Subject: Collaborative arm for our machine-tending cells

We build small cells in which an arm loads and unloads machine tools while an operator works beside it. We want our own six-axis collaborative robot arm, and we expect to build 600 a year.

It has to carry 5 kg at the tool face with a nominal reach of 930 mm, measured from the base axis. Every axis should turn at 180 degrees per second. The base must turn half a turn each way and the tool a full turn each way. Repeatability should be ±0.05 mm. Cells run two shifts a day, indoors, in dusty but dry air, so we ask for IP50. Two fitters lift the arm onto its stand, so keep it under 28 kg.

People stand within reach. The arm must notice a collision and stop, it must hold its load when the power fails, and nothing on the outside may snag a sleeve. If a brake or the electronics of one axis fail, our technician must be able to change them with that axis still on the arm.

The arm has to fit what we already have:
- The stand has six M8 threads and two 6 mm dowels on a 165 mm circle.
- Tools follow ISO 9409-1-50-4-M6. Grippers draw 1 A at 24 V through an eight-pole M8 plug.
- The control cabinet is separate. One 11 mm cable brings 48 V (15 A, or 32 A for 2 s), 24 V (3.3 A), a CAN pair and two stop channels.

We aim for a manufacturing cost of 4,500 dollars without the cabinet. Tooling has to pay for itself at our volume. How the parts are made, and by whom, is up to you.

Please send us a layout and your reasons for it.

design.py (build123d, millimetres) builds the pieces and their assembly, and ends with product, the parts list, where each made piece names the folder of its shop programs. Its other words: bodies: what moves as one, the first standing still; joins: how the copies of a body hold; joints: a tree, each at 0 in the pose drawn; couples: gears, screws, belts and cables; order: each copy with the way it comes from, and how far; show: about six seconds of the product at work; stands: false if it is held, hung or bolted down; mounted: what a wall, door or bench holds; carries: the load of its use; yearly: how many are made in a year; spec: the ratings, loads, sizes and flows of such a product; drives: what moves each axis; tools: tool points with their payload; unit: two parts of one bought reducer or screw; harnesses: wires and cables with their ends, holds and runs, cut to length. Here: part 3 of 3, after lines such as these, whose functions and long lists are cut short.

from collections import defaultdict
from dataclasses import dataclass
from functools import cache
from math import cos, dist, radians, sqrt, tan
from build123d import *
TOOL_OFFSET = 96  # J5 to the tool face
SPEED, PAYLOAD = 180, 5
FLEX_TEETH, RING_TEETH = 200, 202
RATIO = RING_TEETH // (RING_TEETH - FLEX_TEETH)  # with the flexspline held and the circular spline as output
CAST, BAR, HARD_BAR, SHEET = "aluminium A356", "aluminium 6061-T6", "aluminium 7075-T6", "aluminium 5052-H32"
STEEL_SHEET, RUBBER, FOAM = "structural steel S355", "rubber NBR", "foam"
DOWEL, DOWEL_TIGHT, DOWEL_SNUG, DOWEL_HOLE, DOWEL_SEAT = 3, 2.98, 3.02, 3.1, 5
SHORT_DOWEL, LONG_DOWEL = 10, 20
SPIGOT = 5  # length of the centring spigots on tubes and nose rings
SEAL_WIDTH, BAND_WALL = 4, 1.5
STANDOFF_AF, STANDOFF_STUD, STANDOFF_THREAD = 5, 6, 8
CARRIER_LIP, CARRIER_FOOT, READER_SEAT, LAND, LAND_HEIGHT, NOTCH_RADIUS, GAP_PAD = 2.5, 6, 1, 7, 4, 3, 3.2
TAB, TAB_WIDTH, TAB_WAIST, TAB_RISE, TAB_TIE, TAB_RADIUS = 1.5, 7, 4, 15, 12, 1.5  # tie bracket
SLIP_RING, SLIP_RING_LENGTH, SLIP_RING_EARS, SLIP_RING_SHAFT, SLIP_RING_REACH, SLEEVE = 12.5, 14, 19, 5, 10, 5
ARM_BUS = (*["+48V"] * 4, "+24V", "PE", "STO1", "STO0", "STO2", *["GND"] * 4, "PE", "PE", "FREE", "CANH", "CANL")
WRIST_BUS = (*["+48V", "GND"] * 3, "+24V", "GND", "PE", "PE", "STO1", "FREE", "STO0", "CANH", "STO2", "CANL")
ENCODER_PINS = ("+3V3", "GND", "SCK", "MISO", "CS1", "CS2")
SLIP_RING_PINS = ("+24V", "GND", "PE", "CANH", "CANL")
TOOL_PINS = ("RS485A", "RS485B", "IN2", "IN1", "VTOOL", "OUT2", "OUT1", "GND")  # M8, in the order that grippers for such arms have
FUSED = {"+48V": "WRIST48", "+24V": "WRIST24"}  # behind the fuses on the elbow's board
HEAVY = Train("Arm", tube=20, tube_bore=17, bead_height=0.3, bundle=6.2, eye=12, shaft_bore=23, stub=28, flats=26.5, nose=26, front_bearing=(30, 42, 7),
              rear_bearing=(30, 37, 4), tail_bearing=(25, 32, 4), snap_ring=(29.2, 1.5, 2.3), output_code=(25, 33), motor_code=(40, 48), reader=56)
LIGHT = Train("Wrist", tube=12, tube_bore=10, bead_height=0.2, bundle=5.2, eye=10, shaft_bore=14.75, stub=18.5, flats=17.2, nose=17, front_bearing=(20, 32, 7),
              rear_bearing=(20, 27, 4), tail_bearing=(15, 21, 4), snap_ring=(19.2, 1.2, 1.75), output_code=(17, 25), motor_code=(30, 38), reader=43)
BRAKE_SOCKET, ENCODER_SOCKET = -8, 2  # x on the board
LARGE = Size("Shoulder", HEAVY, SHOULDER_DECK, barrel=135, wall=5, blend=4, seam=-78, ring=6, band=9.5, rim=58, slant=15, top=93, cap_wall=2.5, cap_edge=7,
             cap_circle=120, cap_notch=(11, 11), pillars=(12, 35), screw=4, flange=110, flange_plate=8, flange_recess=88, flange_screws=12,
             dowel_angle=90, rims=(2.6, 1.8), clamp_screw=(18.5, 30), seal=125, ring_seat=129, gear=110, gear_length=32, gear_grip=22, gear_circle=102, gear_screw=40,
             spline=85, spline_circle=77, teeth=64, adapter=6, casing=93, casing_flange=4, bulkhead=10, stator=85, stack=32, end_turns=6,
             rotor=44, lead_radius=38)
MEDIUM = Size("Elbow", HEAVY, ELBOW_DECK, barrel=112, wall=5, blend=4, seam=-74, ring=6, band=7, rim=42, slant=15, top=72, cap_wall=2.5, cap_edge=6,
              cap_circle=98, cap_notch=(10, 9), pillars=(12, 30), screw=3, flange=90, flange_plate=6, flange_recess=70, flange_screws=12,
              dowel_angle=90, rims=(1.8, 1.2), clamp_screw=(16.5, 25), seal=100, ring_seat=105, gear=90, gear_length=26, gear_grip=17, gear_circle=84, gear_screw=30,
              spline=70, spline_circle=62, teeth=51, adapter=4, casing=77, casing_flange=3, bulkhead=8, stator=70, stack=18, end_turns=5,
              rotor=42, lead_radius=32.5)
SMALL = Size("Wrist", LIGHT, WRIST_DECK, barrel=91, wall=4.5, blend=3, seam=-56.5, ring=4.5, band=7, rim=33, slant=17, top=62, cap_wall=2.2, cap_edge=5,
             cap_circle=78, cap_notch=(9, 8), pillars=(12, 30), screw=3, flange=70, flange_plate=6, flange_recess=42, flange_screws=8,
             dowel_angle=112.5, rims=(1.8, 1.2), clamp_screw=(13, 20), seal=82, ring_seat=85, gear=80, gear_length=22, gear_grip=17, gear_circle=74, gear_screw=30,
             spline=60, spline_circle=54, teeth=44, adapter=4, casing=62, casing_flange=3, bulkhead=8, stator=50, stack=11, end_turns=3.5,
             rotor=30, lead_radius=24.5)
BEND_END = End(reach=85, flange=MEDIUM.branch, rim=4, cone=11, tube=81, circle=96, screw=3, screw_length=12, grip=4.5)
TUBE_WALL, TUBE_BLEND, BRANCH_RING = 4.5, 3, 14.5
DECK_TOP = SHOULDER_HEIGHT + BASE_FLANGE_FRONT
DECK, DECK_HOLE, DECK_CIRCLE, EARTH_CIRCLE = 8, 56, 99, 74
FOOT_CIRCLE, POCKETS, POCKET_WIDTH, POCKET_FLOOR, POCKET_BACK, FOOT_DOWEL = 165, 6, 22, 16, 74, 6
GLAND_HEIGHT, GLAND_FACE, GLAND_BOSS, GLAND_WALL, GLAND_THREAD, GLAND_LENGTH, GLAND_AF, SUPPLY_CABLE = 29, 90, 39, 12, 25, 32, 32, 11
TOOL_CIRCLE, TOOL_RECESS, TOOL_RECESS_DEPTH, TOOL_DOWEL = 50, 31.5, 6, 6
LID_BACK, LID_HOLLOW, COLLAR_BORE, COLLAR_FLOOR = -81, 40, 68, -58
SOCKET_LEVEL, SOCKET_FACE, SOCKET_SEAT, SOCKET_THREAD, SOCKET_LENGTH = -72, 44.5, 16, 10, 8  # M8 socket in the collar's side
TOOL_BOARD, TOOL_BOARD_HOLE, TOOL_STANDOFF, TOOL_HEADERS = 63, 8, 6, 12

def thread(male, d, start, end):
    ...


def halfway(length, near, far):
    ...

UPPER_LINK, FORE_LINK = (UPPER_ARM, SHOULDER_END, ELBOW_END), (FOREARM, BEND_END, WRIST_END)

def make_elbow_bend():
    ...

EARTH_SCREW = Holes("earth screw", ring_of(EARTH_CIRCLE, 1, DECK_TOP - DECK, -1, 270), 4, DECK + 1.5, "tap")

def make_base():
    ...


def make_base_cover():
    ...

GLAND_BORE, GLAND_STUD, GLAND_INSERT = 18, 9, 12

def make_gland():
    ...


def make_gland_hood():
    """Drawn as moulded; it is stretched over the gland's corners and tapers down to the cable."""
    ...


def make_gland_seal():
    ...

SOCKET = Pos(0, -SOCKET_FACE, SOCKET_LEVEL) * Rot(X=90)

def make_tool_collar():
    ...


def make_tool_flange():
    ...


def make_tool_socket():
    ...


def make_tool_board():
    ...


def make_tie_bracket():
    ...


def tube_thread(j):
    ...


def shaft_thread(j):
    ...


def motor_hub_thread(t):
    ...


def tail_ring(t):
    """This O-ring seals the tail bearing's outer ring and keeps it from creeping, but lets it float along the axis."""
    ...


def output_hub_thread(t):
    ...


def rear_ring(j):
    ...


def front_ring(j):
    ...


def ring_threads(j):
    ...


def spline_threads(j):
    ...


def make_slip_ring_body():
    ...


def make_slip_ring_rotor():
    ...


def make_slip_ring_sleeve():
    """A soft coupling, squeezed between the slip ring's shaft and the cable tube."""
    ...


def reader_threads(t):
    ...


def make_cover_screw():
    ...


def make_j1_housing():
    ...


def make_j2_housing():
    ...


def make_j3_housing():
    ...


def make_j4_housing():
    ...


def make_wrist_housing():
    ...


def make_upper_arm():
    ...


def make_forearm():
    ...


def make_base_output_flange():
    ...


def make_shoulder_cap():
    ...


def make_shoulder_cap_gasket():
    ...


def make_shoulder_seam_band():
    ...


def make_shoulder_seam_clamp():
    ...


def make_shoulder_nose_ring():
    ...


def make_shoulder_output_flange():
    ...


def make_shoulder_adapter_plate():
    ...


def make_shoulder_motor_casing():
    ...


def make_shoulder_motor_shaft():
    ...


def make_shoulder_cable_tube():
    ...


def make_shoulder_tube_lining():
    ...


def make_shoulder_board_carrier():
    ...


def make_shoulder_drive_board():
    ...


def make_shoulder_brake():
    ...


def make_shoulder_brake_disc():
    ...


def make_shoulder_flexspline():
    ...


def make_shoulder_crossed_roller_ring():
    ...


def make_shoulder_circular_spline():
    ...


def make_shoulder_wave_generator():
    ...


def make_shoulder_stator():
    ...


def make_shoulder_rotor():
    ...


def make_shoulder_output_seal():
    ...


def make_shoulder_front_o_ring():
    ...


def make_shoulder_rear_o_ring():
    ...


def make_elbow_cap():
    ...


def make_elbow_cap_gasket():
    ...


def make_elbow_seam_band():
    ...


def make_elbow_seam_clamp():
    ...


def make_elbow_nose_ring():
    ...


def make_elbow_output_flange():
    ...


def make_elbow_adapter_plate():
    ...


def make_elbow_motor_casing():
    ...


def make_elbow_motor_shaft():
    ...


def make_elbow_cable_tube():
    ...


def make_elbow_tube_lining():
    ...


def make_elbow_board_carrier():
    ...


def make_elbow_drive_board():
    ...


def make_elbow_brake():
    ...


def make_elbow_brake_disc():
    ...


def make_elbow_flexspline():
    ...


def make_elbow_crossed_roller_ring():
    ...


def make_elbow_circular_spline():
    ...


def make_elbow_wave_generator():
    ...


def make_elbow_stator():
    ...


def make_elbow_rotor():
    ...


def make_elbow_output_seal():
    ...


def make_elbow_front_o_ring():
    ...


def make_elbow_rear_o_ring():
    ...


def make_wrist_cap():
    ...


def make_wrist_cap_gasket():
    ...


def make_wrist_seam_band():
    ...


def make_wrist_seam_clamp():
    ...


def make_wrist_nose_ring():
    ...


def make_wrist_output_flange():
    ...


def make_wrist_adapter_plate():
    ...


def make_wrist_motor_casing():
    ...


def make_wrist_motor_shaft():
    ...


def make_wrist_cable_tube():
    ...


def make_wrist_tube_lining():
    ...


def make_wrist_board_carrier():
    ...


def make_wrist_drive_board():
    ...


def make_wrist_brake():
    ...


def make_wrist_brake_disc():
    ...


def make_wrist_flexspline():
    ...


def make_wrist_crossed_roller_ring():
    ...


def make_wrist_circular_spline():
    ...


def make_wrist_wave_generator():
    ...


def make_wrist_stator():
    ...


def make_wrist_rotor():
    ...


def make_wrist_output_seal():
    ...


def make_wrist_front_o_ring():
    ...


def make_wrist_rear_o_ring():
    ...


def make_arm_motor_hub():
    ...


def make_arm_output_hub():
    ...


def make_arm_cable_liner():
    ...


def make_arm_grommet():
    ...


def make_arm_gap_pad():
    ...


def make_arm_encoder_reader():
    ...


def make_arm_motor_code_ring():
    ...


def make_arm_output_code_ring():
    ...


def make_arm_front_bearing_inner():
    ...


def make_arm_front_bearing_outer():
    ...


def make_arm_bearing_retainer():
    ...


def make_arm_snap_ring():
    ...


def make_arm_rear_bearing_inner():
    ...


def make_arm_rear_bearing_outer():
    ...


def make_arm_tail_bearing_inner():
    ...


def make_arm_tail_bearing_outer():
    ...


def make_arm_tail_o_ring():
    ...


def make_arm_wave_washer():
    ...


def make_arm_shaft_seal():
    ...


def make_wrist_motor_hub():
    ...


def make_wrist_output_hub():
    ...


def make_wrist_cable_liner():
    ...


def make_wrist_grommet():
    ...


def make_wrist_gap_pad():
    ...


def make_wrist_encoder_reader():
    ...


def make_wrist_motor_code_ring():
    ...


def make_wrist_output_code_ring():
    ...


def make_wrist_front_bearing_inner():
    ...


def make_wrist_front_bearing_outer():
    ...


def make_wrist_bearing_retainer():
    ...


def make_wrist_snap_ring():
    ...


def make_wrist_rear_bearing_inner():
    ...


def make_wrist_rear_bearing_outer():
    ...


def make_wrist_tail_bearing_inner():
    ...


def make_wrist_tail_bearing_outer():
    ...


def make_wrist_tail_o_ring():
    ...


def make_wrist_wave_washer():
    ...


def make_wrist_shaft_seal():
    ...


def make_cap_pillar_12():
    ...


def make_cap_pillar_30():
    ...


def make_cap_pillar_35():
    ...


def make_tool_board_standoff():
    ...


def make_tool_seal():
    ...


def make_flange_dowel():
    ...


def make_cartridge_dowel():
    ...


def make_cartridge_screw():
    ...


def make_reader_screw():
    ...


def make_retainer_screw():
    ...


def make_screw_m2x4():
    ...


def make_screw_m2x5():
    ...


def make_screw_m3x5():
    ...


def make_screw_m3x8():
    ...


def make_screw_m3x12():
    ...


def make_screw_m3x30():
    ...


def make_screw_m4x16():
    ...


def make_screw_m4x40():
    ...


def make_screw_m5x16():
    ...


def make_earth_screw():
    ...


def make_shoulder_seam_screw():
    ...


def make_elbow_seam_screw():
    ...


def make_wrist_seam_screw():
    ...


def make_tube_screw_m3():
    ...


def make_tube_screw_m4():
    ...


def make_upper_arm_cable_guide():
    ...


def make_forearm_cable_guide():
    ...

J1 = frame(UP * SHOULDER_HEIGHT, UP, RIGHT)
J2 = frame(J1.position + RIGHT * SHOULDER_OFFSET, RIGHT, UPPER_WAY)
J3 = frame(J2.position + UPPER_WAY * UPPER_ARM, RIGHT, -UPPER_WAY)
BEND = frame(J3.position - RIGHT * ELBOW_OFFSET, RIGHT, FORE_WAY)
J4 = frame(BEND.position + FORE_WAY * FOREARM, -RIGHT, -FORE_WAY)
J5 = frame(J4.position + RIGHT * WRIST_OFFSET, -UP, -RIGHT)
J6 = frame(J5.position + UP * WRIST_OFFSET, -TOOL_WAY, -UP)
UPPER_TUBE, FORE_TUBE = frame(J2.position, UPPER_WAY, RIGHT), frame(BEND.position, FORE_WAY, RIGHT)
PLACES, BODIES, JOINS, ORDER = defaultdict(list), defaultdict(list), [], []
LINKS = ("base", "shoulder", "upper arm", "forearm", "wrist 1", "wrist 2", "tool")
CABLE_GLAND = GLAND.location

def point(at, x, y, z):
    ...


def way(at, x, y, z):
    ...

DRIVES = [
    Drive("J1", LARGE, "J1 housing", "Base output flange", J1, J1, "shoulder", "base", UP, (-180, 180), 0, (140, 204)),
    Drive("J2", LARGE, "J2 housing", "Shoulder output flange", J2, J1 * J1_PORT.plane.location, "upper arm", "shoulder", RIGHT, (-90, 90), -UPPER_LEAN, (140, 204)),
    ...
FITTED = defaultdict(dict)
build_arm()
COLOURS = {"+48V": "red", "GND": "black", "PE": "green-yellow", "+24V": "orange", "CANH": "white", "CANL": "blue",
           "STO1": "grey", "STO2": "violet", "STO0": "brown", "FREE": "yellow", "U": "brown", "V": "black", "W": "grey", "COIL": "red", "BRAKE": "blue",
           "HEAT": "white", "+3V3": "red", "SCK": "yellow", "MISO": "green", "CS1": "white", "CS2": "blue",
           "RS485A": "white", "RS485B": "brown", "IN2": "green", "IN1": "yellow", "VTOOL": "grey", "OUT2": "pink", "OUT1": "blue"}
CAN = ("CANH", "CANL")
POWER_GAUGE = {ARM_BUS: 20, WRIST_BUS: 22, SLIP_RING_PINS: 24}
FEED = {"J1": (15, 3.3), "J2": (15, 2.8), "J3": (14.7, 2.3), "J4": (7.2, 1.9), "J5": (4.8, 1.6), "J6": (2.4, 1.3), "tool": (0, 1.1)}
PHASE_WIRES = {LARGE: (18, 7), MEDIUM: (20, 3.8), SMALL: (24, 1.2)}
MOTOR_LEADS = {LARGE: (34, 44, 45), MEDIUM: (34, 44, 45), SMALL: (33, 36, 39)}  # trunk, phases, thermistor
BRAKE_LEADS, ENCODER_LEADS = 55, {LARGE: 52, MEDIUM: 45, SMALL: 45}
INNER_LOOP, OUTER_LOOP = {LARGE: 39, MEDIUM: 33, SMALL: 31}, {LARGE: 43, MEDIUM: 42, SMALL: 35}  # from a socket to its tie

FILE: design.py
TWISTING = {LARGE: 154, MEDIUM: 128, SMALL: 112}  # with 2 of slack; 1610 degrees a metre at most, where the wires bear 2500 and more
PIGTAILS = {"J1": 85, "J2": 75, "J3": 180, "J4": 50, "J5": 50}  # beyond the flange; J3's slack lets its plug come out of the bend
UPPER_RUNS, FORE_RUNS = (90, 115, 110, 80), (28, 90, 90, 75)  # to the tube's mouth, its guide, its other mouth, and beyond
BRUSH_LEADS, DRUM_LEADS, SOCKET_LEADS = 28, 125, 30
CABLE_STUB, JACKET, EARTH_FORK, EARTH_LEAD, SUPPLY_TAIL = 40, 45, 15, 70, 70  # from the gland's seal, out and in
PLUG_TOP = {ARM_BUS: 18, WRIST_BUS: 11}  # over the board's underside
BASE_PAIR, BEND_PAIR = Pos(0, 35, DECK_TOP - DECK - 10), BEND * Pos(BEND_END.reach - SPIGOT, 0, -29)  # where plugs meet in line
TAPE_DEPTH, TAPE_RISE = 30, 4  # inside a link tube's mouth, and off its wall
HARNESSES = []


def wire(net, start, end, gauge=26, amps=0.1):
    return [net, start, end, f"AWG{gauge} PTFE flex {'twisted pair ' * (net in CAN)}{COLOURS[net]}", *[amps] * (net != "PE")]


def plug(d, ref, **more):
    return {"board": FITTED[d.name]["board"], "ref": ref, **more}


def leads(copy, at, root, out):
    return {"on": copy, "by": "lead", "at": point(at, *root), "out": way(at, *out), "row": way(at, 1, 0, 0)}


def unit_leads(d, part, root, out, plugs, runs, **more):
    """The wires that a bought unit comes with. `plugs` gives for each socket its nets, wire gauge and amps."""
    pins = [(net, f"{ref}.{k}", size) for ref, (nets, *size) in plugs.items() for k, net in enumerate(nets, 1)]
    HARNESSES.append({"name": f"{d.name} {part} leads", "after": FITTED[d.name]["board"], "runs": runs, **more,
                      "ends": {"unit": leads(FITTED[d.name][part], d.at, root, out)} | {ref: plug(d, ref, fitted_in_place=part == "stator") for ref in plugs},
                      "wires": [wire(net, f"unit.{k}", pin, *size) for k, (net, pin, size) in enumerate(pins, 1)]})

def motor_leads(d):
    j, deck = d.size, d.size.deck
    (trunk, phases, thermistor), socket, gap, top = MOTOR_LEADS[j], deck.sockets[2], deck.notch + 5, j.board + PLUG_TOP[deck.outer]
    root = (0, min(j.lead_radius - 1, j.stator / 2 - 2.5), j.stack_back + j.end_turns)
    runs = [{"via": ["unit", trunk, point(d.at, 0, j.lead_radius, j.brake), "fork"], "cover": "braid"},
            ["fork", phases, point(d.at, 0, gap, top), point(d.at, 0, (gap + socket) / 2, top + 6), "J3"],
            ["fork", thermistor, point(d.at, deck.thermistor_socket / 2, gap - 2, j.board + 15), "J6"]]
    unit_leads(d, "stator", root, (0, 0, 1), {"J3": ("UUVVWW", *PHASE_WIRES[j]), "J6": (("HEAT", "GND"), 28)}, runs,
               holds={"fork": {"at": point(d.at, 0, gap, j.carrier), "along": way(d.at, 0, 0, 1)}})


def small_leads(d):
    j, deck, gap = d.size, d.size.deck, d.size.deck.notch + 3
    for part, ref, wires, x, across, z, length in (
            ("brake", "J4", (("COIL", "BRAKE"), 26, 0.5), BRAKE_SOCKET + 2, deck.brake, j.brake + deck.brake_height - 4, BRAKE_LEADS),
            ("reader", "J5", (ENCODER_PINS, 28), ENCODER_SOCKET, j.train.reader, j.carrier - READER_SEAT - 1, ENCODER_LEADS[j])):
        points = [point(d.at, x, y, j.board + rise) for y, rise in ((-gap, 0), (-gap, 10), ((deck.sockets[3] - gap) / 2, 16))]
        unit_leads(d, part, (x, -sqrt(across**2 / 4 - x**2), z), (0, -1, 0), {ref: wires}, [["unit", length, *points, ref]])


def bus_size(bus, net, fed):
    """Gauge and amps of one wire: those of a rail share its current."""
    drives, rest = FEED[fed]
    amps = {"+48V": drives, "+24V": rest, "GND": drives + rest, "PE": 0}
    return (POWER_GAUGE[bus], round(amps[net] / bus.count(net), 1)) if net in amps else ()


def bus_wires(bus, fed, near=None):
    """A wire for each pin, and a twisted pair for CAN. `near` gives the pins of a near end that is wired otherwise."""
    pins = [(net, near.index(net) + 1 if near else k, k) for k, net in enumerate(bus, 1)]
    pair = [[net, str(a), str(b), COLOURS[net], 0.1] for net, a, b in pins if net in CAN]
    return {"wires": [wire(net, f"near.{a}", f"far.{b}", *bus_size(bus, net, fed)) for net, a, b in pins if net not in CAN],
            "cables": [{"kind": "2x0.08 twisted pair robot cable", "d": 1.3, "from": "near", "to": "far", "cores": pair}]}


def loose_wires(bus, fed):
    """For a joint: CAN is two singles that are twisted together with a lay of 15 and have no jacket, so that they bear as much twist as the rest."""
    return {"wires": [wire(net, f"near.{k}", f"far.{k}", *bus_size(bus, net, fed)) for k, net in enumerate(bus, 1)]}


def chain_plug(d, ref, **more):
    return plug(d, ref, keyed="sockets of one size are wired alike", **more)


def line_plug(bus, at, side, casting, **more):
    return {"by": f"Micro-Fit 2x{len(bus) // 2}", "on": casting, "at": point(at, 0, 0, 0), "out": way(at, side, 0, 0), "row": way(at, 0, 1, 0), **more}


def tie(d, key, **more):
    bracket, at = FITTED[d.name][key]
    return {"tie": bracket, "at": point(at, -d.size.train.bundle / 2, 0, TAB_TIE), "along": way(at, 0, 0, 1), **more}


def side_entry(d, end, after):
    """A plug in the board's outer socket, its loop, and the tie beside the board."""
    j, name = d.size, f"{d.name} tie"
    loop = point(d.at, (j.deck.sockets[1] + j.tab + j.train.bundle / 2) / 2, 0, j.board + PLUG_TOP[j.deck.outer] + 8)
    return {end: chain_plug(d, "J2", after=after)}, {name: tie(d, "side tie", after=after)}, [[name, OUTER_LOOP[j], loop, end]]


def pigtail(d, bus, fed, points, ends, holds=(), runs=()):
    """From the board's inner socket through the cable tube. The wires lie loose between the two ties, where they twist.
    They are laid straight and tied on the bench, with the joint in the middle of its range."""
    j, holds, wiring = d.size, dict(holds), loose_wires(bus, fed)
    loop = point(d.at, j.deck.sockets[0] / 2, 0, j.board + PLUG_TOP[bus] + 8)
    for lead in wiring["wires"]:
        if lead[0] not in j.deck.inner:
            lead[0] = f"{FUSED[lead[0]]}>{lead[0]}"
    HARNESSES.append({"name": f"{d.name} pigtail", "after": FITTED[d.name]["board"], "ends": {"near": chain_plug(d, "J1", fitted_in_place=True)} | ends,
                      "holds": {"centre": tie(d, "centre tie"), "flange": tie(d, "flange tie")} | holds, **wiring,
                      "runs": [["near", INNER_LOOP[j], loop, "centre", TWISTING[j], "flange", PIGTAILS[d.name], *points, *(holds or ends)], *runs]})


def tube_harness(name, at, sizes, side, bus, fed, lengths, before, behind, *entries):
    """Finished with both plugs, it goes into its link tube on the bench, and is taped to the wall at each mouth."""
    guide, (length, near, far) = f"{name} cable guide-1", sizes
    hold = lambda x, z, **by: {"at": point(at, x, 0, z), "along": way(at, 0, 0, 1), **by}
    tape = lambda e, z: hold(side * (e.tube / 2 - TUBE_WALL - TAPE_RISE), z, by="tape", on=f"{name}-1")
    via = [before[0], lengths[0], *before[1:], "near tape", lengths[1], "guide", lengths[2], "far tape", lengths[3], *behind]
    harness = {"name": f"{name} harness", "after": guide, "ends": {}, "runs": [{"via": via, "cover": "braid"}], **bus_wires(bus, fed),
               "holds": {"near tape": tape(near, near.reach + TAPE_DEPTH), "guide": hold(0, halfway(*sizes), by=guide),
                         "far tape": tape(far, length - far.reach - TAPE_DEPTH)}}
    for ends, holds, runs in entries:
        harness["ends"] |= ends
        harness["holds"] |= holds
        harness["runs"] += runs
    HARNESSES.append(harness)


def supply_harness():
    """The base has an earth core of its own."""
    inward, earth = way(CABLE_GLAND, 0, 0, -1), str(len(ARM_BUS) + 1)
    inside = lambda depth: point(CABLE_GLAND, 0, 0, GLAND_LENGTH - 1 - GLAND_INSERT / 2 - depth)
    wires, pair = bus_wires(ARM_BUS, "J1").values()
    cores = [wire(net, str(k), str(k), *bus_size(ARM_BUS, net, "J1")) for k, net in enumerate(ARM_BUS, 1)] + [wire("PE", earth, earth, 16)]
    cores = [[net, pin, pin, f"{COLOURS[net]} {size.split()[0]}", *amps] for net, pin, _, size, *amps in cores]
    HARNESSES.append({
        "name": "Supply harness", "after": "Earth screw-1",
        "ends": {"cabinet": {"by": "open", "at": inside(-CABLE_STUB), "out": inward},
                 "near": {"by": "strip", "at": inside(JACKET), "along": inward},
                 "earth": {"on": "Earth screw-1", "by": "ring M4", "at": EARTH_SCREW.spots[0].position, "out": [-1, 0, 0], "row": [0, 0, -1]},
                 "far": line_plug(ARM_BUS, BASE_PAIR, -1, "Base-1", mates="J1 pigtail.far", fitted_in_place=True)},
        "holds": {"gland": {"by": "Gland seal-1", "at": inside(0), "along": inward},
                  "fork": {"at": inside(JACKET + EARTH_FORK), "along": inward}},
        "runs": [["cabinet", CABLE_STUB, "gland", JACKET, "near"], ["near", EARTH_FORK, "fork"], ["fork", EARTH_LEAD, "earth"], ["fork", SUPPLY_TAIL, "far"]],
        "cables": [{"kind": "1x1.3 + 12x0.5 + 6x0.13 screened cable", "d": SUPPLY_CABLE, "from": "cabinet", "to": "near", "cores": cores}, *pair],
        "wires": [*wires, wire("PE", f"near.{earth}", "earth.1", 16)]})


def tool_leads(d):
    j, board = d.size, lambda ref: {"board": "Tool board-1", "ref": ref, "fitted_in_place": True}
    brushes = leads("Slip ring body-1", d.at, (0, 0, j.carrier_top + SLIP_RING_LENGTH), (0, 0, 1))
    drum = leads("Slip ring rotor-1", d.at, (0, 0, j.carrier_top - SLIP_RING_REACH), (0, 0, -1))
    socket = leads("Tool socket-1", d.at * SOCKET, (0, 0, -SOCKET_LENGTH), (0, 0, -1))
    HARNESSES.extend([
        {"name": "Slip ring body leads", "after": FITTED[d.name]["board"], "ends": {"near": chain_plug(d, "J1", fitted_in_place=True), "far": brushes},
         "runs": [["near", BRUSH_LEADS, point(d.at, j.deck.sockets[0] / 2, 0, j.board + PLUG_TOP[WRIST_BUS] + 8), "far"]], **bus_wires(SLIP_RING_PINS, "tool", WRIST_BUS)},
        {"name": "Slip ring rotor leads", "after": "Tool board-1", "ends": {"near": drum, "far": board("J1")}, **bus_wires(SLIP_RING_PINS, "tool"),
         "runs": [["near", DRUM_LEADS, point(d.at, 0, 0, SOCKET_LEVEL), point(d.at, 0, TOOL_HEADERS / 2, LID_BACK - 1), "far"]]},
        {"name": "Tool socket leads", "after": "Tool socket-1", "ends": {"near": board("J2"), "far": socket},
         "runs": [["near", SOCKET_LEADS, point(d.at, 0, -TOOL_HEADERS - 5, LID_BACK + 2), "far"]],
         "wires": [wire(net, f"near.{k}", f"far.{k}", 26, 1 if net in ("VTOOL", "GND", "OUT1", "OUT2") else 0.1) for k, net in enumerate(TOOL_PINS, 1)]}])


def wire_arm():
    j1, j2, j3, j4, j5, j6 = DRIVES
    for d in DRIVES:
        motor_leads(d)
        small_leads(d)
    supply_harness()
    pigtail(j1, ARM_BUS, "J1", [point(BASE_PAIR, 12, -33, 0), point(BASE_PAIR, 30, -16, 0)],
            {"far": line_plug(ARM_BUS, BASE_PAIR, 1, "Base-1", mates="Supply harness.far", after="Earth screw-1")})
    pigtail(j2, ARM_BUS, "J2", [point(J1, 54, 0, 16)], *side_entry(j1, "far", "@J2"))
    tube_harness("Upper arm", UPPER_TUBE, UPPER_LINK, 1, ARM_BUS, "J3", UPPER_RUNS, ["J2 tie", point(J2, 62, 0, 34)], [point(J3, 52, 0, 22), "J3 tie"],
                 side_entry(j2, "near", "@upper arm tube"), side_entry(j3, "far", "@J3"))
    pigtail(j3, WRIST_BUS, "J4", [point(BEND, 15, 0, -5)], {"far": line_plug(WRIST_BUS, BEND_PAIR, -1, "Forearm-1", mates="Forearm harness.near")})
    tube_harness("Forearm", FORE_TUBE, FORE_LINK, -1, WRIST_BUS, "J4", FORE_RUNS, ["near"], [point(J4, 42, 0, 18), "J4 tie"],
                 ({"near": line_plug(WRIST_BUS, BEND_PAIR, 1, "Forearm-1", mates="J3 pigtail.far")}, {}, []), side_entry(j4, "far", "@J4"))
    pigtail(j4, WRIST_BUS, "J5", [point(J5, 36, 0, 12)], *side_entry(j5, "far", "@J5"))
    pigtail(j5, WRIST_BUS, "J6", [point(J6, 36, 0, 12)], *side_entry(j6, "far", "@J6"))
    tool_leads(j6)


wire_arm()


def copies_of(name, piece):
    return [place * piece for place in PLACES[name]]


if __name__ == "__main__":
    assembly = Compound(children=[
        *copies_of("Base", make_base()),  # Base
        *copies_of("Base cover", make_base_cover()),  # Base cover
        *copies_of("J1 housing", make_j1_housing()),  # J1 housing
        *copies_of("J2 housing", make_j2_housing()),  # J2 housing
        *copies_of("J3 housing", make_j3_housing()),  # J3 housing
        *copies_of("J4 housing", make_j4_housing()),  # J4 housing
        *copies_of("Wrist housing", make_wrist_housing()),  # Wrist housing
        *copies_of("Upper arm", make_upper_arm()),  # Upper arm
        *copies_of("Elbow bend", make_elbow_bend()),  # Elbow bend
        *copies_of("Forearm", make_forearm()),  # Forearm
        *copies_of("Tool collar", make_tool_collar()),  # Tool collar
        *copies_of("Tool flange", make_tool_flange()),  # Tool flange
        *copies_of("Tool board", make_tool_board()),  # Tool board
        *copies_of("Tool board standoff", make_tool_board_standoff()),  # Tool board standoff
        *copies_of("Tool seal", make_tool_seal()),  # Tool seal
        *copies_of("Slip ring body", make_slip_ring_body()),  # Slip ring body
        *copies_of("Slip ring rotor", make_slip_ring_rotor()),  # Slip ring rotor
        *copies_of("Slip ring sleeve", make_slip_ring_sleeve()),  # Slip ring sleeve
        *copies_of("Base output flange", make_base_output_flange()),  # Base output flange
        *copies_of("Shoulder cap", make_shoulder_cap()),  # Shoulder cap
        *copies_of("Shoulder cap gasket", make_shoulder_cap_gasket()),  # Shoulder cap gasket
        *copies_of("Shoulder seam band", make_shoulder_seam_band()),  # Shoulder seam band
        *copies_of("Shoulder seam clamp", make_shoulder_seam_clamp()),  # Shoulder seam clamp
        *copies_of("Shoulder nose ring", make_shoulder_nose_ring()),  # Shoulder nose ring
        *copies_of("Shoulder output flange", make_shoulder_output_flange()),  # Shoulder output flange
        *copies_of("Shoulder adapter plate", make_shoulder_adapter_plate()),  # Shoulder adapter plate
        *copies_of("Shoulder motor casing", make_shoulder_motor_casing()),  # Shoulder motor casing
        *copies_of("Shoulder motor shaft", make_shoulder_motor_shaft()),  # Shoulder motor shaft
        *copies_of("Shoulder cable tube", make_shoulder_cable_tube()),  # Shoulder cable tube
        *copies_of("Shoulder tube lining", make_shoulder_tube_lining()),  # Shoulder tube lining
        *copies_of("Shoulder board carrier", make_shoulder_board_carrier()),  # Shoulder board carrier
        *copies_of("Shoulder drive board", make_shoulder_drive_board()),  # Shoulder drive board
        *copies_of("Shoulder brake", make_shoulder_brake()),  # Shoulder brake
        *copies_of("Shoulder brake disc", make_shoulder_brake_disc()),  # Shoulder brake disc
        *copies_of("Shoulder flexspline", make_shoulder_flexspline()),  # Shoulder flexspline
        *copies_of("Shoulder crossed roller ring", make_shoulder_crossed_roller_ring()),  # Shoulder crossed roller ring
        *copies_of("Shoulder circular spline", make_shoulder_circular_spline()),  # Shoulder circular spline
        *copies_of("Shoulder wave generator", make_shoulder_wave_generator()),  # Shoulder wave generator
        *copies_of("Shoulder stator", make_shoulder_stator()),  # Shoulder stator
        *copies_of("Shoulder rotor", make_shoulder_rotor()),  # Shoulder rotor
        *copies_of("Shoulder output seal", make_shoulder_output_seal()),  # Shoulder output seal
        *copies_of("Shoulder front O-ring", make_shoulder_front_o_ring()),  # Shoulder front O-ring
        *copies_of("Shoulder rear O-ring", make_shoulder_rear_o_ring()),  # Shoulder rear O-ring
        *copies_of("Elbow cap", make_elbow_cap()),  # Elbow cap
        *copies_of("Elbow cap gasket", make_elbow_cap_gasket()),  # Elbow cap gasket
        *copies_of("Elbow seam band", make_elbow_seam_band()),  # Elbow seam band
        *copies_of("Elbow seam clamp", make_elbow_seam_clamp()),  # Elbow seam clamp
        *copies_of("Elbow nose ring", make_elbow_nose_ring()),  # Elbow nose ring
        *copies_of("Elbow output flange", make_elbow_output_flange()),  # Elbow output flange
        *copies_of("Elbow adapter plate", make_elbow_adapter_plate()),  # Elbow adapter plate
        *copies_of("Elbow motor casing", make_elbow_motor_casing()),  # Elbow motor casing
        *copies_of("Elbow motor shaft", make_elbow_motor_shaft()),  # Elbow motor shaft
        *copies_of("Elbow cable tube", make_elbow_cable_tube()),  # Elbow cable tube
        *copies_of("Elbow tube lining", make_elbow_tube_lining()),  # Elbow tube lining
        *copies_of("Elbow board carrier", make_elbow_board_carrier()),  # Elbow board carrier
        *copies_of("Elbow drive board", make_elbow_drive_board()),  # Elbow drive board
        *copies_of("Elbow brake", make_elbow_brake()),  # Elbow brake
        *copies_of("Elbow brake disc", make_elbow_brake_disc()),  # Elbow brake disc
        *copies_of("Elbow flexspline", make_elbow_flexspline()),  # Elbow flexspline
        *copies_of("Elbow crossed roller ring", make_elbow_crossed_roller_ring()),  # Elbow crossed roller ring
        *copies_of("Elbow circular spline", make_elbow_circular_spline()),  # Elbow circular spline
        *copies_of("Elbow wave generator", make_elbow_wave_generator()),  # Elbow wave generator
        *copies_of("Elbow stator", make_elbow_stator()),  # Elbow stator
        *copies_of("Elbow rotor", make_elbow_rotor()),  # Elbow rotor
        *copies_of("Elbow output seal", make_elbow_output_seal()),  # Elbow output seal
        *copies_of("Elbow front O-ring", make_elbow_front_o_ring()),  # Elbow front O-ring
        *copies_of("Elbow rear O-ring", make_elbow_rear_o_ring()),  # Elbow rear O-ring
        *copies_of("Wrist cap", make_wrist_cap()),  # Wrist cap
        *copies_of("Wrist cap gasket", make_wrist_cap_gasket()),  # Wrist cap gasket
        *copies_of("Wrist seam band", make_wrist_seam_band()),  # Wrist seam band
        *copies_of("Wrist seam clamp", make_wrist_seam_clamp()),  # Wrist seam clamp
        *copies_of("Wrist nose ring", make_wrist_nose_ring()),  # Wrist nose ring
        *copies_of("Wrist output flange", make_wrist_output_flange()),  # Wrist output flange
        *copies_of("Wrist adapter plate", make_wrist_adapter_plate()),  # Wrist adapter plate
        *copies_of("Wrist motor casing", make_wrist_motor_casing()),  # Wrist motor casing
        *copies_of("Wrist motor shaft", make_wrist_motor_shaft()),  # Wrist motor shaft
        *copies_of("Wrist cable tube", make_wrist_cable_tube()),  # Wrist cable tube
        *copies_of("Wrist tube lining", make_wrist_tube_lining()),  # Wrist tube lining
        *copies_of("Wrist board carrier", make_wrist_board_carrier()),  # Wrist board carrier
        *copies_of("Wrist drive board", make_wrist_drive_board()),  # Wrist drive board
        *copies_of("Wrist brake", make_wrist_brake()),  # Wrist brake
        *copies_of("Wrist brake disc", make_wrist_brake_disc()),  # Wrist brake disc
        *copies_of("Wrist flexspline", make_wrist_flexspline()),  # Wrist flexspline
        *copies_of("Wrist crossed roller ring", make_wrist_crossed_roller_ring()),  # Wrist crossed roller ring
        *copies_of("Wrist circular spline", make_wrist_circular_spline()),  # Wrist circular spline
        *copies_of("Wrist wave generator", make_wrist_wave_generator()),  # Wrist wave generator
        *copies_of("Wrist stator", make_wrist_stator()),  # Wrist stator
        *copies_of("Wrist rotor", make_wrist_rotor()),  # Wrist rotor
        *copies_of("Wrist output seal", make_wrist_output_seal()),  # Wrist output seal
        *copies_of("Wrist front O-ring", make_wrist_front_o_ring()),  # Wrist front O-ring
        *copies_of("Wrist rear O-ring", make_wrist_rear_o_ring()),  # Wrist rear O-ring
        *copies_of("Arm motor hub", make_arm_motor_hub()),  # Arm motor hub
        *copies_of("Arm output hub", make_arm_output_hub()),  # Arm output hub
        *copies_of("Arm cable liner", make_arm_cable_liner()),  # Arm cable liner
        *copies_of("Arm grommet", make_arm_grommet()),  # Arm grommet
        *copies_of("Arm gap pad", make_arm_gap_pad()),  # Arm gap pad
        *copies_of("Arm encoder reader", make_arm_encoder_reader()),  # Arm encoder reader
        *copies_of("Arm motor code ring", make_arm_motor_code_ring()),  # Arm motor code ring
        *copies_of("Arm output code ring", make_arm_output_code_ring()),  # Arm output code ring
        *copies_of("Arm front bearing inner", make_arm_front_bearing_inner()),  # Arm front bearing inner
        *copies_of("Arm front bearing outer", make_arm_front_bearing_outer()),  # Arm front bearing outer
        *copies_of("Arm bearing retainer", make_arm_bearing_retainer()),  # Arm bearing retainer
        *copies_of("Arm snap ring", make_arm_snap_ring()),  # Arm snap ring
        *copies_of("Arm rear bearing inner", make_arm_rear_bearing_inner()),  # Arm rear bearing inner
        *copies_of("Arm rear bearing outer", make_arm_rear_bearing_outer()),  # Arm rear bearing outer
        *copies_of("Arm tail bearing inner", make_arm_tail_bearing_inner()),  # Arm tail bearing inner
        *copies_of("Arm tail bearing outer", make_arm_tail_bearing_outer()),  # Arm tail bearing outer
        *copies_of("Arm tail O-ring", make_arm_tail_o_ring()),  # Arm tail O-ring
        *copies_of("Arm wave washer", make_arm_wave_washer()),  # Arm wave washer
        *copies_of("Arm shaft seal", make_arm_shaft_seal()),  # Arm shaft seal
        *copies_of("Wrist motor hub", make_wrist_motor_hub()),  # Wrist motor hub
        *copies_of("Wrist output hub", make_wrist_output_hub()),  # Wrist output hub
        *copies_of("Wrist cable liner", make_wrist_cable_liner()),  # Wrist cable liner
        *copies_of("Wrist grommet", make_wrist_grommet()),  # Wrist grommet
        *copies_of("Wrist gap pad", make_wrist_gap_pad()),  # Wrist gap pad
        *copies_of("Wrist encoder reader", make_wrist_encoder_reader()),  # Wrist encoder reader
        *copies_of("Wrist motor code ring", make_wrist_motor_code_ring()),  # Wrist motor code ring
        *copies_of("Wrist output code ring", make_wrist_output_code_ring()),  # Wrist output code ring
        *copies_of("Wrist front bearing inner", make_wrist_front_bearing_inner()),  # Wrist front bearing inner
        *copies_of("Wrist front bearing outer", make_wrist_front_bearing_outer()),  # Wrist front bearing outer
        *copies_of("Wrist bearing retainer", make_wrist_bearing_retainer()),  # Wrist bearing retainer
        *copies_of("Wrist snap ring", make_wrist_snap_ring()),  # Wrist snap ring
        *copies_of("Wrist rear bearing inner", make_wrist_rear_bearing_inner()),  # Wrist rear bearing inner
        *copies_of("Wrist rear bearing outer", make_wrist_rear_bearing_outer()),  # Wrist rear bearing outer
        *copies_of("Wrist tail bearing inner", make_wrist_tail_bearing_inner()),  # Wrist tail bearing inner
        *copies_of("Wrist tail bearing outer", make_wrist_tail_bearing_outer()),  # Wrist tail bearing outer
        *copies_of("Wrist tail O-ring", make_wrist_tail_o_ring()),  # Wrist tail O-ring
        *copies_of("Wrist wave washer", make_wrist_wave_washer()),  # Wrist wave washer
        *copies_of("Wrist shaft seal", make_wrist_shaft_seal()),  # Wrist shaft seal
        *copies_of("Cap pillar 12", make_cap_pillar_12()),  # Cap pillar 12
        *copies_of("Cap pillar 30", make_cap_pillar_30()),  # Cap pillar 30
        *copies_of("Cap pillar 35", make_cap_pillar_35()),  # Cap pillar 35
        *copies_of("Tie bracket", make_tie_bracket()),  # Tie bracket
        *copies_of("Gland", make_gland()),  # Gland
        *copies_of("Gland seal", make_gland_seal()),  # Gland seal
        *copies_of("Gland hood", make_gland_hood()),  # Gland hood
        *copies_of("Tool socket", make_tool_socket()),  # Tool socket
        *copies_of("Flange dowel", make_flange_dowel()),  # Flange dowel
        *copies_of("Cartridge dowel", make_cartridge_dowel()),  # Cartridge dowel
        *copies_of("Cartridge screw", make_cartridge_screw()),  # Cartridge screw
        *copies_of("Reader screw", make_reader_screw()),  # Reader screw
        *copies_of("Retainer screw", make_retainer_screw()),  # Retainer screw
        *copies_of("Screw M2x4", make_screw_m2x4()),  # Screw M2x4
        *copies_of("Screw M2x5", make_screw_m2x5()),  # Screw M2x5
        *copies_of("Screw M3x5", make_screw_m3x5()),  # Screw M3x5
        *copies_of("Screw M3x8", make_screw_m3x8()),  # Screw M3x8
        *copies_of("Screw M3x12", make_screw_m3x12()),  # Screw M3x12
        *copies_of("Screw M3x30", make_screw_m3x30()),  # Screw M3x30
        *copies_of("Screw M4x16", make_screw_m4x16()),  # Screw M4x16
        *copies_of("Screw M4x40", make_screw_m4x40()),  # Screw M4x40
        *copies_of("Screw M5x16", make_screw_m5x16()),  # Screw M5x16
        *copies_of("Earth screw", make_earth_screw()),  # Earth screw
        *copies_of("Cover screw", make_cover_screw()),  # Cover screw
        *copies_of("Shoulder seam screw", make_shoulder_seam_screw()),  # Shoulder seam screw
        *copies_of("Elbow seam screw", make_elbow_seam_screw()),  # Elbow seam screw
        *copies_of("Wrist seam screw", make_wrist_seam_screw()),  # Wrist seam screw
        *copies_of("Tube screw M3", make_tube_screw_m3()),  # Tube screw M3
        *copies_of("Tube screw M4", make_tube_screw_m4()),  # Tube screw M4
        *copies_of("Upper arm cable guide", make_upper_arm_cable_guide()),  # Upper arm cable guide
        *copies_of("Forearm cable guide", make_forearm_cable_guide()),  # Forearm cable guide
    ])

# ---------------------------------------------------------------- parts list
RED, BLACK_PAINT = "#e3222a paint", "black paint"
SHOULDER_REDUCER, ELBOW_REDUCER, WRIST_REDUCER = (f"strain wave reducer size {size}, {FLEX_TEETH} and {RING_TEETH} teeth, hat type, with crossed roller bearing" for size in (25, 20, 17))
SHOULDER_MOTOR = "frameless servo motor 85 x 44, 48 V, 14 A, 1.9 Nm at 3000 rpm, 3300 rpm at most, with thermistor"
ELBOW_MOTOR = "frameless servo motor 70 x 28, 48 V, 7.5 A, 0.85 Nm at 3000 rpm, 3300 rpm at most, with thermistor"
WRIST_MOTOR = "frameless servo motor 50 x 18, 48 V, 2.4 A, 0.3 Nm at 3000 rpm, 3300 rpm at most, with thermistor"
# At the joints the brakes give 202, 121 and 35 Nm: 1.7, 2.4 and 3.5 times the stretched arm's load.
# Part of it stops the rotor, so that a loaded stop leaves each reducer under its peak torque.
SHOULDER_BRAKE, ELBOW_BRAKE, WRIST_BRAKE = (f"spring-applied brake {j.deck.brake} x {j.deck.brake_height}, 24 V, {torque} Nm"
                                            for j, torque in ((LARGE, 2), (MEDIUM, 1.2), (SMALL, 0.35)))
ARM_ENCODER, WRIST_ENCODER = (f"reading board {t.reader} of a dual absolute magnetic ring encoder, gap 0.3 to 1.3, SPI, 3.3 V" for t in (HEAVY, LIGHT))
GAP_PAD_NAME = "thermal gap pad, 6 W/mK, 3.5 thick, tacky on one side"
SLIP_RING_NAME = f"capsule slip ring {SLIP_RING}, 5 ways of 3 A, gold contacts, with leads"
GLAND_NAME = "cable gland M25 x 1.5, nickel-plated brass"


def made(folder, material, finish, **more):
    return {"folder": folder, "material": material, "finish": finish, **more}


def unit(name, grams, finish="steel", material="steel", **more):
    return {"bought": name, "grams": grams, "finish": finish, "material": material, **more}


def bought_screw(name):
    return {"bought": name, "finish": "blackened steel"}


def bought_bearing(number, size):
    """The tail bearings have rubber seals, which close the grease's way between motor shaft and cable tube."""
    return {"bought": "deep groove ball bearing {}, {} x {} x {}".format(number, *size), "finish": "steel", "material": "bearing steel 100Cr6"}


def bought_snap_ring(t):
    return {"bought": f"snap ring for shafts SW {t.journal} x {t.snap_ring[1]}", "finish": "blackened steel", "material": "spring steel", "flexible": True}


def bought_seal(shaft, d):
    return {"bought": f"radial lip seal {shaft} x {d} x {SEAL_WIDTH}, NBR", "finish": "black rubber", "material": RUBBER}


def bought_o_ring(bore, cord):
    return {"bought": f"ORING {bore}x{cord}", "material": RUBBER}


def bought_code_ring(size, grams):
    return unit("magnetic code ring {} x {}".format(*size), grams, "blackened steel")


def bought_standoff(length, stud):
    threads = [thread(True, 3, (0, 0, 0), (0, 0, -stud)), thread(False, 3, (0, 0, length), (0, 0, max(1, length - STANDOFF_THREAD)))]
    return {"bought": f"hexagon standoff M3 x {length}, male-female", "finish": "zinc steel", "material": "steel", "threads": threads}


PIECES = {
    "Base": made("base", CAST, BLACK_PAINT),
    "Base cover": made("base_cover", SHEET, BLACK_PAINT),
    "J1 housing": made("j1_housing", CAST, RED),
    "J2 housing": made("j2_housing", CAST, RED),
    "J3 housing": made("j3_housing", CAST, RED),
    "J4 housing": made("j4_housing", CAST, RED),

    "Wrist housing": made("wrist_housing", CAST, RED),
    "Upper arm": made("upper_arm", CAST, RED),
    "Elbow bend": made("elbow_bend", CAST, RED),
    "Forearm": made("forearm", CAST, RED),
    "Tool collar": made("tool_collar", HARD_BAR, "black anodised"),
    "Tool flange": made("tool_flange", HARD_BAR, "black anodised"),
    "Tool board": made("tool_board", "FR4", "green"),
    "Tool board standoff": bought_standoff(TOOL_STANDOFF, STANDOFF_STUD),
    "Tool seal": bought_seal(SMALL.flange, SMALL.ring_seat),
    "Slip ring body": unit(SLIP_RING_NAME, 5, "black plastic", "PC"),
    "Slip ring rotor": unit(SLIP_RING_NAME, 2, "black plastic", "PC"),
    "Slip ring sleeve": unit("silicone drive sleeve for a 5 mm slip ring shaft", 0.4, "white plastic", "silicone"),
    "Base output flange": made("base_output_flange", HARD_BAR, "aluminium"),
    "Shoulder cap": made("shoulder_cap", "PC-ABS V0", "black plastic"),
    "Shoulder cap gasket": made("shoulder_cap_gasket", FOAM, "black rubber"),
    "Shoulder seam band": made("shoulder_seam_band", RUBBER, "black rubber"),
    "Shoulder seam clamp": made("shoulder_seam_clamp", HARD_BAR, "aluminium"),
    "Shoulder nose ring": made("shoulder_nose_ring", BAR, RED),
    "Shoulder output flange": made("shoulder_output_flange", HARD_BAR, "aluminium"),
    "Shoulder adapter plate": made("shoulder_adapter_plate", BAR, "aluminium"),
    "Shoulder motor casing": made("shoulder_motor_casing", BAR, "aluminium"),
    "Shoulder motor shaft": made("shoulder_motor_shaft", "alloy steel 42CrMo4", "steel", threads=[shaft_thread(LARGE)]),
    "Shoulder cable tube": made("shoulder_cable_tube", "stainless steel 304", "stainless steel", threads=[tube_thread(LARGE)]),
    "Shoulder tube lining": made("shoulder_tube_lining", "PTFE", "white plastic"),
    "Shoulder board carrier": made("shoulder_board_carrier", BAR, "aluminium"),
    "Shoulder drive board": made("shoulder_drive_board", "FR4", "green"),
    "Shoulder brake": unit(SHOULDER_BRAKE, 275, "zinc steel"),
    "Shoulder brake disc": unit(SHOULDER_BRAKE, 27, "blackened steel"),
    "Shoulder flexspline": unit(SHOULDER_REDUCER, 130),
    "Shoulder crossed roller ring": unit(SHOULDER_REDUCER, 560, threads=ring_threads(LARGE).threads()),
    "Shoulder circular spline": unit(SHOULDER_REDUCER, 490, threads=spline_threads(LARGE).threads()),
    "Shoulder wave generator": unit(SHOULDER_REDUCER, 130),
    "Shoulder stator": unit(SHOULDER_MOTOR, 900, "copper"),
    "Shoulder rotor": unit(SHOULDER_MOTOR, 170),
    "Shoulder output seal": bought_seal(LARGE.flange, LARGE.seal),
    "Shoulder front O-ring": bought_o_ring(*front_ring(LARGE)),
    "Shoulder rear O-ring": bought_o_ring(*rear_ring(LARGE)),
    "Elbow cap": made("elbow_cap", "PC-ABS V0", "black plastic"),
    "Elbow cap gasket": made("elbow_cap_gasket", FOAM, "black rubber"),
    "Elbow seam band": made("elbow_seam_band", RUBBER, "black rubber"),
    "Elbow seam clamp": made("elbow_seam_clamp", HARD_BAR, "aluminium"),
    "Elbow nose ring": made("elbow_nose_ring", BAR, RED),
    "Elbow output flange": made("elbow_output_flange", HARD_BAR, "aluminium"),
    "Elbow adapter plate": made("elbow_adapter_plate", BAR, "aluminium"),
    "Elbow motor casing": made("elbow_motor_casing", BAR, "aluminium"),
    "Elbow motor shaft": made("elbow_motor_shaft", "alloy steel 42CrMo4", "steel", threads=[shaft_thread(MEDIUM)]),
    "Elbow cable tube": made("elbow_cable_tube", "stainless steel 304", "stainless steel", threads=[tube_thread(MEDIUM)]),
    "Elbow tube lining": made("elbow_tube_lining", "PTFE", "white plastic"),
    "Elbow board carrier": made("elbow_board_carrier", BAR, "aluminium"),
    "Elbow drive board": made("elbow_drive_board", "FR4", "green"),
    "Elbow brake": unit(ELBOW_BRAKE, 210, "zinc steel"),
    "Elbow brake disc": unit(ELBOW_BRAKE, 20, "blackened steel"),
    "Elbow flexspline": unit(ELBOW_REDUCER, 80),
    "Elbow crossed roller ring": unit(ELBOW_REDUCER, 300, threads=ring_threads(MEDIUM).threads()),
    "Elbow circular spline": unit(ELBOW_REDUCER, 350, threads=spline_threads(MEDIUM).threads()),
    "Elbow wave generator": unit(ELBOW_REDUCER, 80),
    "Elbow stator": unit(ELBOW_MOTOR, 390, "copper"),
    "Elbow rotor": unit(ELBOW_MOTOR, 80),
    "Elbow output seal": bought_seal(MEDIUM.flange, MEDIUM.seal),
    "Elbow front O-ring": bought_o_ring(*front_ring(MEDIUM)),
    "Elbow rear O-ring": bought_o_ring(*rear_ring(MEDIUM)),
    "Wrist cap": made("wrist_cap", "PC-ABS V0", "black plastic"),
    "Wrist cap gasket": made("wrist_cap_gasket", FOAM, "black rubber"),
    "Wrist seam band": made("wrist_seam_band", RUBBER, "black rubber"),
    "Wrist seam clamp": made("wrist_seam_clamp", HARD_BAR, "aluminium"),
    "Wrist nose ring": made("wrist_nose_ring", BAR, RED),
    "Wrist output flange": made("wrist_output_flange", HARD_BAR, "aluminium"),
    "Wrist adapter plate": made("wrist_adapter_plate", BAR, "aluminium"),
    "Wrist motor casing": made("wrist_motor_casing", BAR, "aluminium"),
    "Wrist motor shaft": made("wrist_motor_shaft", "alloy steel 42CrMo4", "steel", threads=[shaft_thread(SMALL)]),
    "Wrist cable tube": made("wrist_cable_tube", "stainless steel 304", "stainless steel", threads=[tube_thread(SMALL)]),
    "Wrist tube lining": made("wrist_tube_lining", "PTFE", "white plastic"),
    "Wrist board carrier": made("wrist_board_carrier", BAR, "aluminium"),
    "Wrist drive board": made("wrist_drive_board", "FR4", "green"),
    "Wrist brake": unit(WRIST_BRAKE, 115, "zinc steel"),
    "Wrist brake disc": unit(WRIST_BRAKE, 10, "blackened steel"),
    "Wrist flexspline": unit(WRIST_REDUCER, 70),
    "Wrist crossed roller ring": unit(WRIST_REDUCER, 240, threads=ring_threads(SMALL).threads()),
    "Wrist circular spline": unit(WRIST_REDUCER, 190, threads=spline_threads(SMALL).threads()),
    "Wrist wave generator": unit(WRIST_REDUCER, 70),
    "Wrist stator": unit(WRIST_MOTOR, 130, "copper"),
    "Wrist rotor": unit(WRIST_MOTOR, 28),
    "Wrist output seal": bought_seal(SMALL.flange, SMALL.seal),
    "Wrist front O-ring": bought_o_ring(*front_ring(SMALL)),
    "Wrist rear O-ring": bought_o_ring(*rear_ring(SMALL)),
    "Arm motor hub": made("arm_motor_hub", BAR, "aluminium", threads=[motor_hub_thread(HEAVY)]),
    "Arm output hub": made("arm_output_hub", BAR, "aluminium", threads=[output_hub_thread(HEAVY)]),
    "Arm cable liner": made("arm_cable_liner", "acetal (POM)", "white plastic"),
    "Arm grommet": made("arm_grommet", "acetal (POM)", "white plastic"),
    "Arm gap pad": unit(f"{GAP_PAD_NAME}, 38 x 7", 3, "grey plastic", "silicone"),
    "Arm encoder reader": unit(ARM_ENCODER, 16, "green plastic", "FR4", threads=reader_threads(HEAVY).threads()),
    "Arm motor code ring": bought_code_ring(HEAVY.motor_code, 6),
    "Arm output code ring": bought_code_ring(HEAVY.output_code, 4),
    "Arm front bearing inner": bought_bearing("6806-2Z", HEAVY.front_bearing),
    "Arm front bearing outer": bought_bearing("6806-2Z", HEAVY.front_bearing),
    "Arm bearing retainer": made("arm_bearing_retainer", STEEL_SHEET, "zinc steel"),
    "Arm snap ring": bought_snap_ring(HEAVY),
    "Arm rear bearing inner": bought_bearing("6706-2Z", HEAVY.rear_bearing),
    "Arm rear bearing outer": bought_bearing("6706-2Z", HEAVY.rear_bearing),
    "Arm tail bearing inner": bought_bearing("6705-2RS", HEAVY.tail_bearing),
    "Arm tail bearing outer": bought_bearing("6705-2RS", HEAVY.tail_bearing),
    "Arm tail O-ring": bought_o_ring(*tail_ring(HEAVY)),
    "Arm wave washer": unit("wave washer for bearing 6706, free height 2 mm", 1, material="spring steel"),
    "Arm shaft seal": bought_seal(HEAVY.journal, HEAVY.shaft_seal),
    "Wrist motor hub": made("wrist_motor_hub", BAR, "aluminium", threads=[motor_hub_thread(LIGHT)]),
    "Wrist output hub": made("wrist_output_hub", BAR, "aluminium", threads=[output_hub_thread(LIGHT)]),
    "Wrist cable liner": made("wrist_cable_liner", "acetal (POM)", "white plastic"),
    "Wrist grommet": made("wrist_grommet", "acetal (POM)", "white plastic"),
    "Wrist gap pad": unit(f"{GAP_PAD_NAME}, 29 x 4", 1.3, "grey plastic", "silicone"),
    "Wrist encoder reader": unit(WRIST_ENCODER, 10, "green plastic", "FR4", threads=reader_threads(LIGHT).threads()),
    "Wrist motor code ring": bought_code_ring(LIGHT.motor_code, 4),
    "Wrist output code ring": bought_code_ring(LIGHT.output_code, 3),
    "Wrist front bearing inner": bought_bearing("6804-2Z", LIGHT.front_bearing),
    "Wrist front bearing outer": bought_bearing("6804-2Z", LIGHT.front_bearing),
    "Wrist bearing retainer": made("wrist_bearing_retainer", STEEL_SHEET, "zinc steel"),
    "Wrist snap ring": bought_snap_ring(LIGHT),
    "Wrist rear bearing inner": bought_bearing("6704-2Z", LIGHT.rear_bearing),
    "Wrist rear bearing outer": bought_bearing("6704-2Z", LIGHT.rear_bearing),
    "Wrist tail bearing inner": bought_bearing("6702-2RS", LIGHT.tail_bearing),
    "Wrist tail bearing outer": bought_bearing("6702-2RS", LIGHT.tail_bearing),
    "Wrist tail O-ring": bought_o_ring(*tail_ring(LIGHT)),
    "Wrist wave washer": unit("wave washer for bearing 6704, free height 2 mm", 1, material="spring steel"),
    "Wrist shaft seal": bought_seal(LIGHT.journal, LIGHT.shaft_seal),
    "Cap pillar 12": bought_standoff(12, STANDOFF_STUD),
    "Cap pillar 30": bought_standoff(30, STANDOFF_STUD),
    "Cap pillar 35": bought_standoff(35, STANDOFF_STUD),
    "Tie bracket": made("tie_bracket", SHEET, "aluminium"),
    "Gland": unit(GLAND_NAME, 75, "chrome", "brass C360", threads=[thread(True, GLAND_THREAD, (0, 0, 0), (0, 0, -GLAND_STUD))]),
    "Gland seal": unit(GLAND_NAME, 3, "black rubber", RUBBER),
    "Gland hood": made("gland_hood", RUBBER, "black rubber"),
    "Tool socket": unit("M8 panel socket, 8 poles, with leads", 8, "chrome", "brass C360", threads=[thread(True, SOCKET_THREAD, (0, 0, 0), (0, 0, -SOCKET_LENGTH))]),
    "Flange dowel": {"bought": f"ISO2338 {DOWEL}x{SHORT_DOWEL}"},
    "Cartridge dowel": {"bought": f"ISO2338 {DOWEL}x{LONG_DOWEL}"},
    "Cartridge screw": bought_screw("ISO10642 M2x16"),
    "Reader screw": bought_screw("ISO10642 M2x5"),
    "Retainer screw": bought_screw("ISO10642 M2x5"),
    "Screw M2x4": bought_screw("ISO4762 M2x4"),
    "Screw M2x5": bought_screw("ISO4762 M2x5"),
    "Screw M3x5": bought_screw("ISO4762 M3x5"),
    "Screw M3x8": bought_screw("ISO4762 M3x8"),
    "Screw M3x12": bought_screw("ISO4762 M3x12"),
    "Screw M3x30": bought_screw("ISO4762 M3x30"),
    "Screw M4x16": bought_screw("ISO4762 M4x16"),
    "Screw M4x40": bought_screw("ISO4762 M4x40"),
    "Screw M5x16": bought_screw("ISO4762 M5x16"),
    "Earth screw": {"bought": "ISO4762 M4x8"},
    "Cover screw": bought_screw("ISO7380 M3x6"),
    "Shoulder seam screw": bought_screw("ISO4762 M4x30"),
    "Elbow seam screw": bought_screw("ISO4762 M3x25"),
    "Wrist seam screw": bought_screw("ISO4762 M3x20"),
    "Tube screw M3": bought_screw("ISO10642 M3x12"),
    "Tube screw M4": bought_screw("ISO10642 M4x16"),
    "Upper arm cable guide": made("upper_arm_cable_guide", FOAM, "black rubber"),
    "Forearm cable guide": made("forearm_cable_guide", FOAM, "black rubber"),
}

product = {
    "name": "Six-axis collaborative robot arm, 5 kg",
    "yearly": 600,
    "pieces": PIECES,
    "bodies": dict(BODIES),
    "joins": JOINS,
    "joints": [
        *[{"name": d.name, "type": "hinge", "on": on, "moves": moves, "at": d.at.position, "axis": d.axis, "range": [limit - d.posed for limit in d.limits]}
          for d, on, moves in zip(DRIVES, LINKS, LINKS[1:])],
        *[{"name": f"{d.name} rotor", "type": "hinge", "on": d.holder, "moves": f"{d.name} rotor", "at": d.at.position, "axis": d.axis} for d in DRIVES]],
    "couples": [{"follows": f"{d.name} rotor", "drive": d.name, "ratio": RATIO if d.holder == on else -RATIO,
                 "between": [FITTED[d.name]["cam"], FITTED[d.name]["spline" if d.holder == on else "hat"]], "unit": True} for d, on in zip(DRIVES, LINKS)],
    "drives": [{"joint": d.name, "by": [FITTED[d.name]["stator"], FITTED[d.name]["rotor"]], "rated": d.torque[0], "peak": d.torque[1], "speed": SPEED, "brake": True}
               for d in DRIVES],
    "tools": [{"on": "Tool flange-1", "at": point(J6, 0, 0, -TOOL_OFFSET), "payload_kg": PAYLOAD}],
    "harnesses": HARNESSES,
    "order": ORDER,
    "show": [{"move": {"J2": 65, "J3": -10, "J4": 15, "J5": -45}, "seconds": 1.5},
             {"move": {"J2": 82, "J3": -13, "J4": -5}, "seconds": 0.7},
             {"move": {"J1": 60, "J2": 55, "J3": 0, "J4": 35, "J6": 90}, "seconds": 1.1},
             {"move": {"J1": 120, "J2": 85, "J3": 0, "J4": 5, "J6": 180}, "seconds": 1.1},
             {"move": {d.name: 0 for d in DRIVES}, "seconds": 1.6}],
    "carries": [{"on": ["Tool flange-1"], "newtons": 10 * PAYLOAD}],
    "stands": False,
    "mounted": ["Base-1"],
    "spec": {"grams": 25000, "volts": 48, "watts": 800, "ip": 50, "mates": [["Tool flange-1", f"PCD {TOOL_CIRCLE}"], ["Base-1", f"PCD {FOOT_CIRCLE}"]]},
}
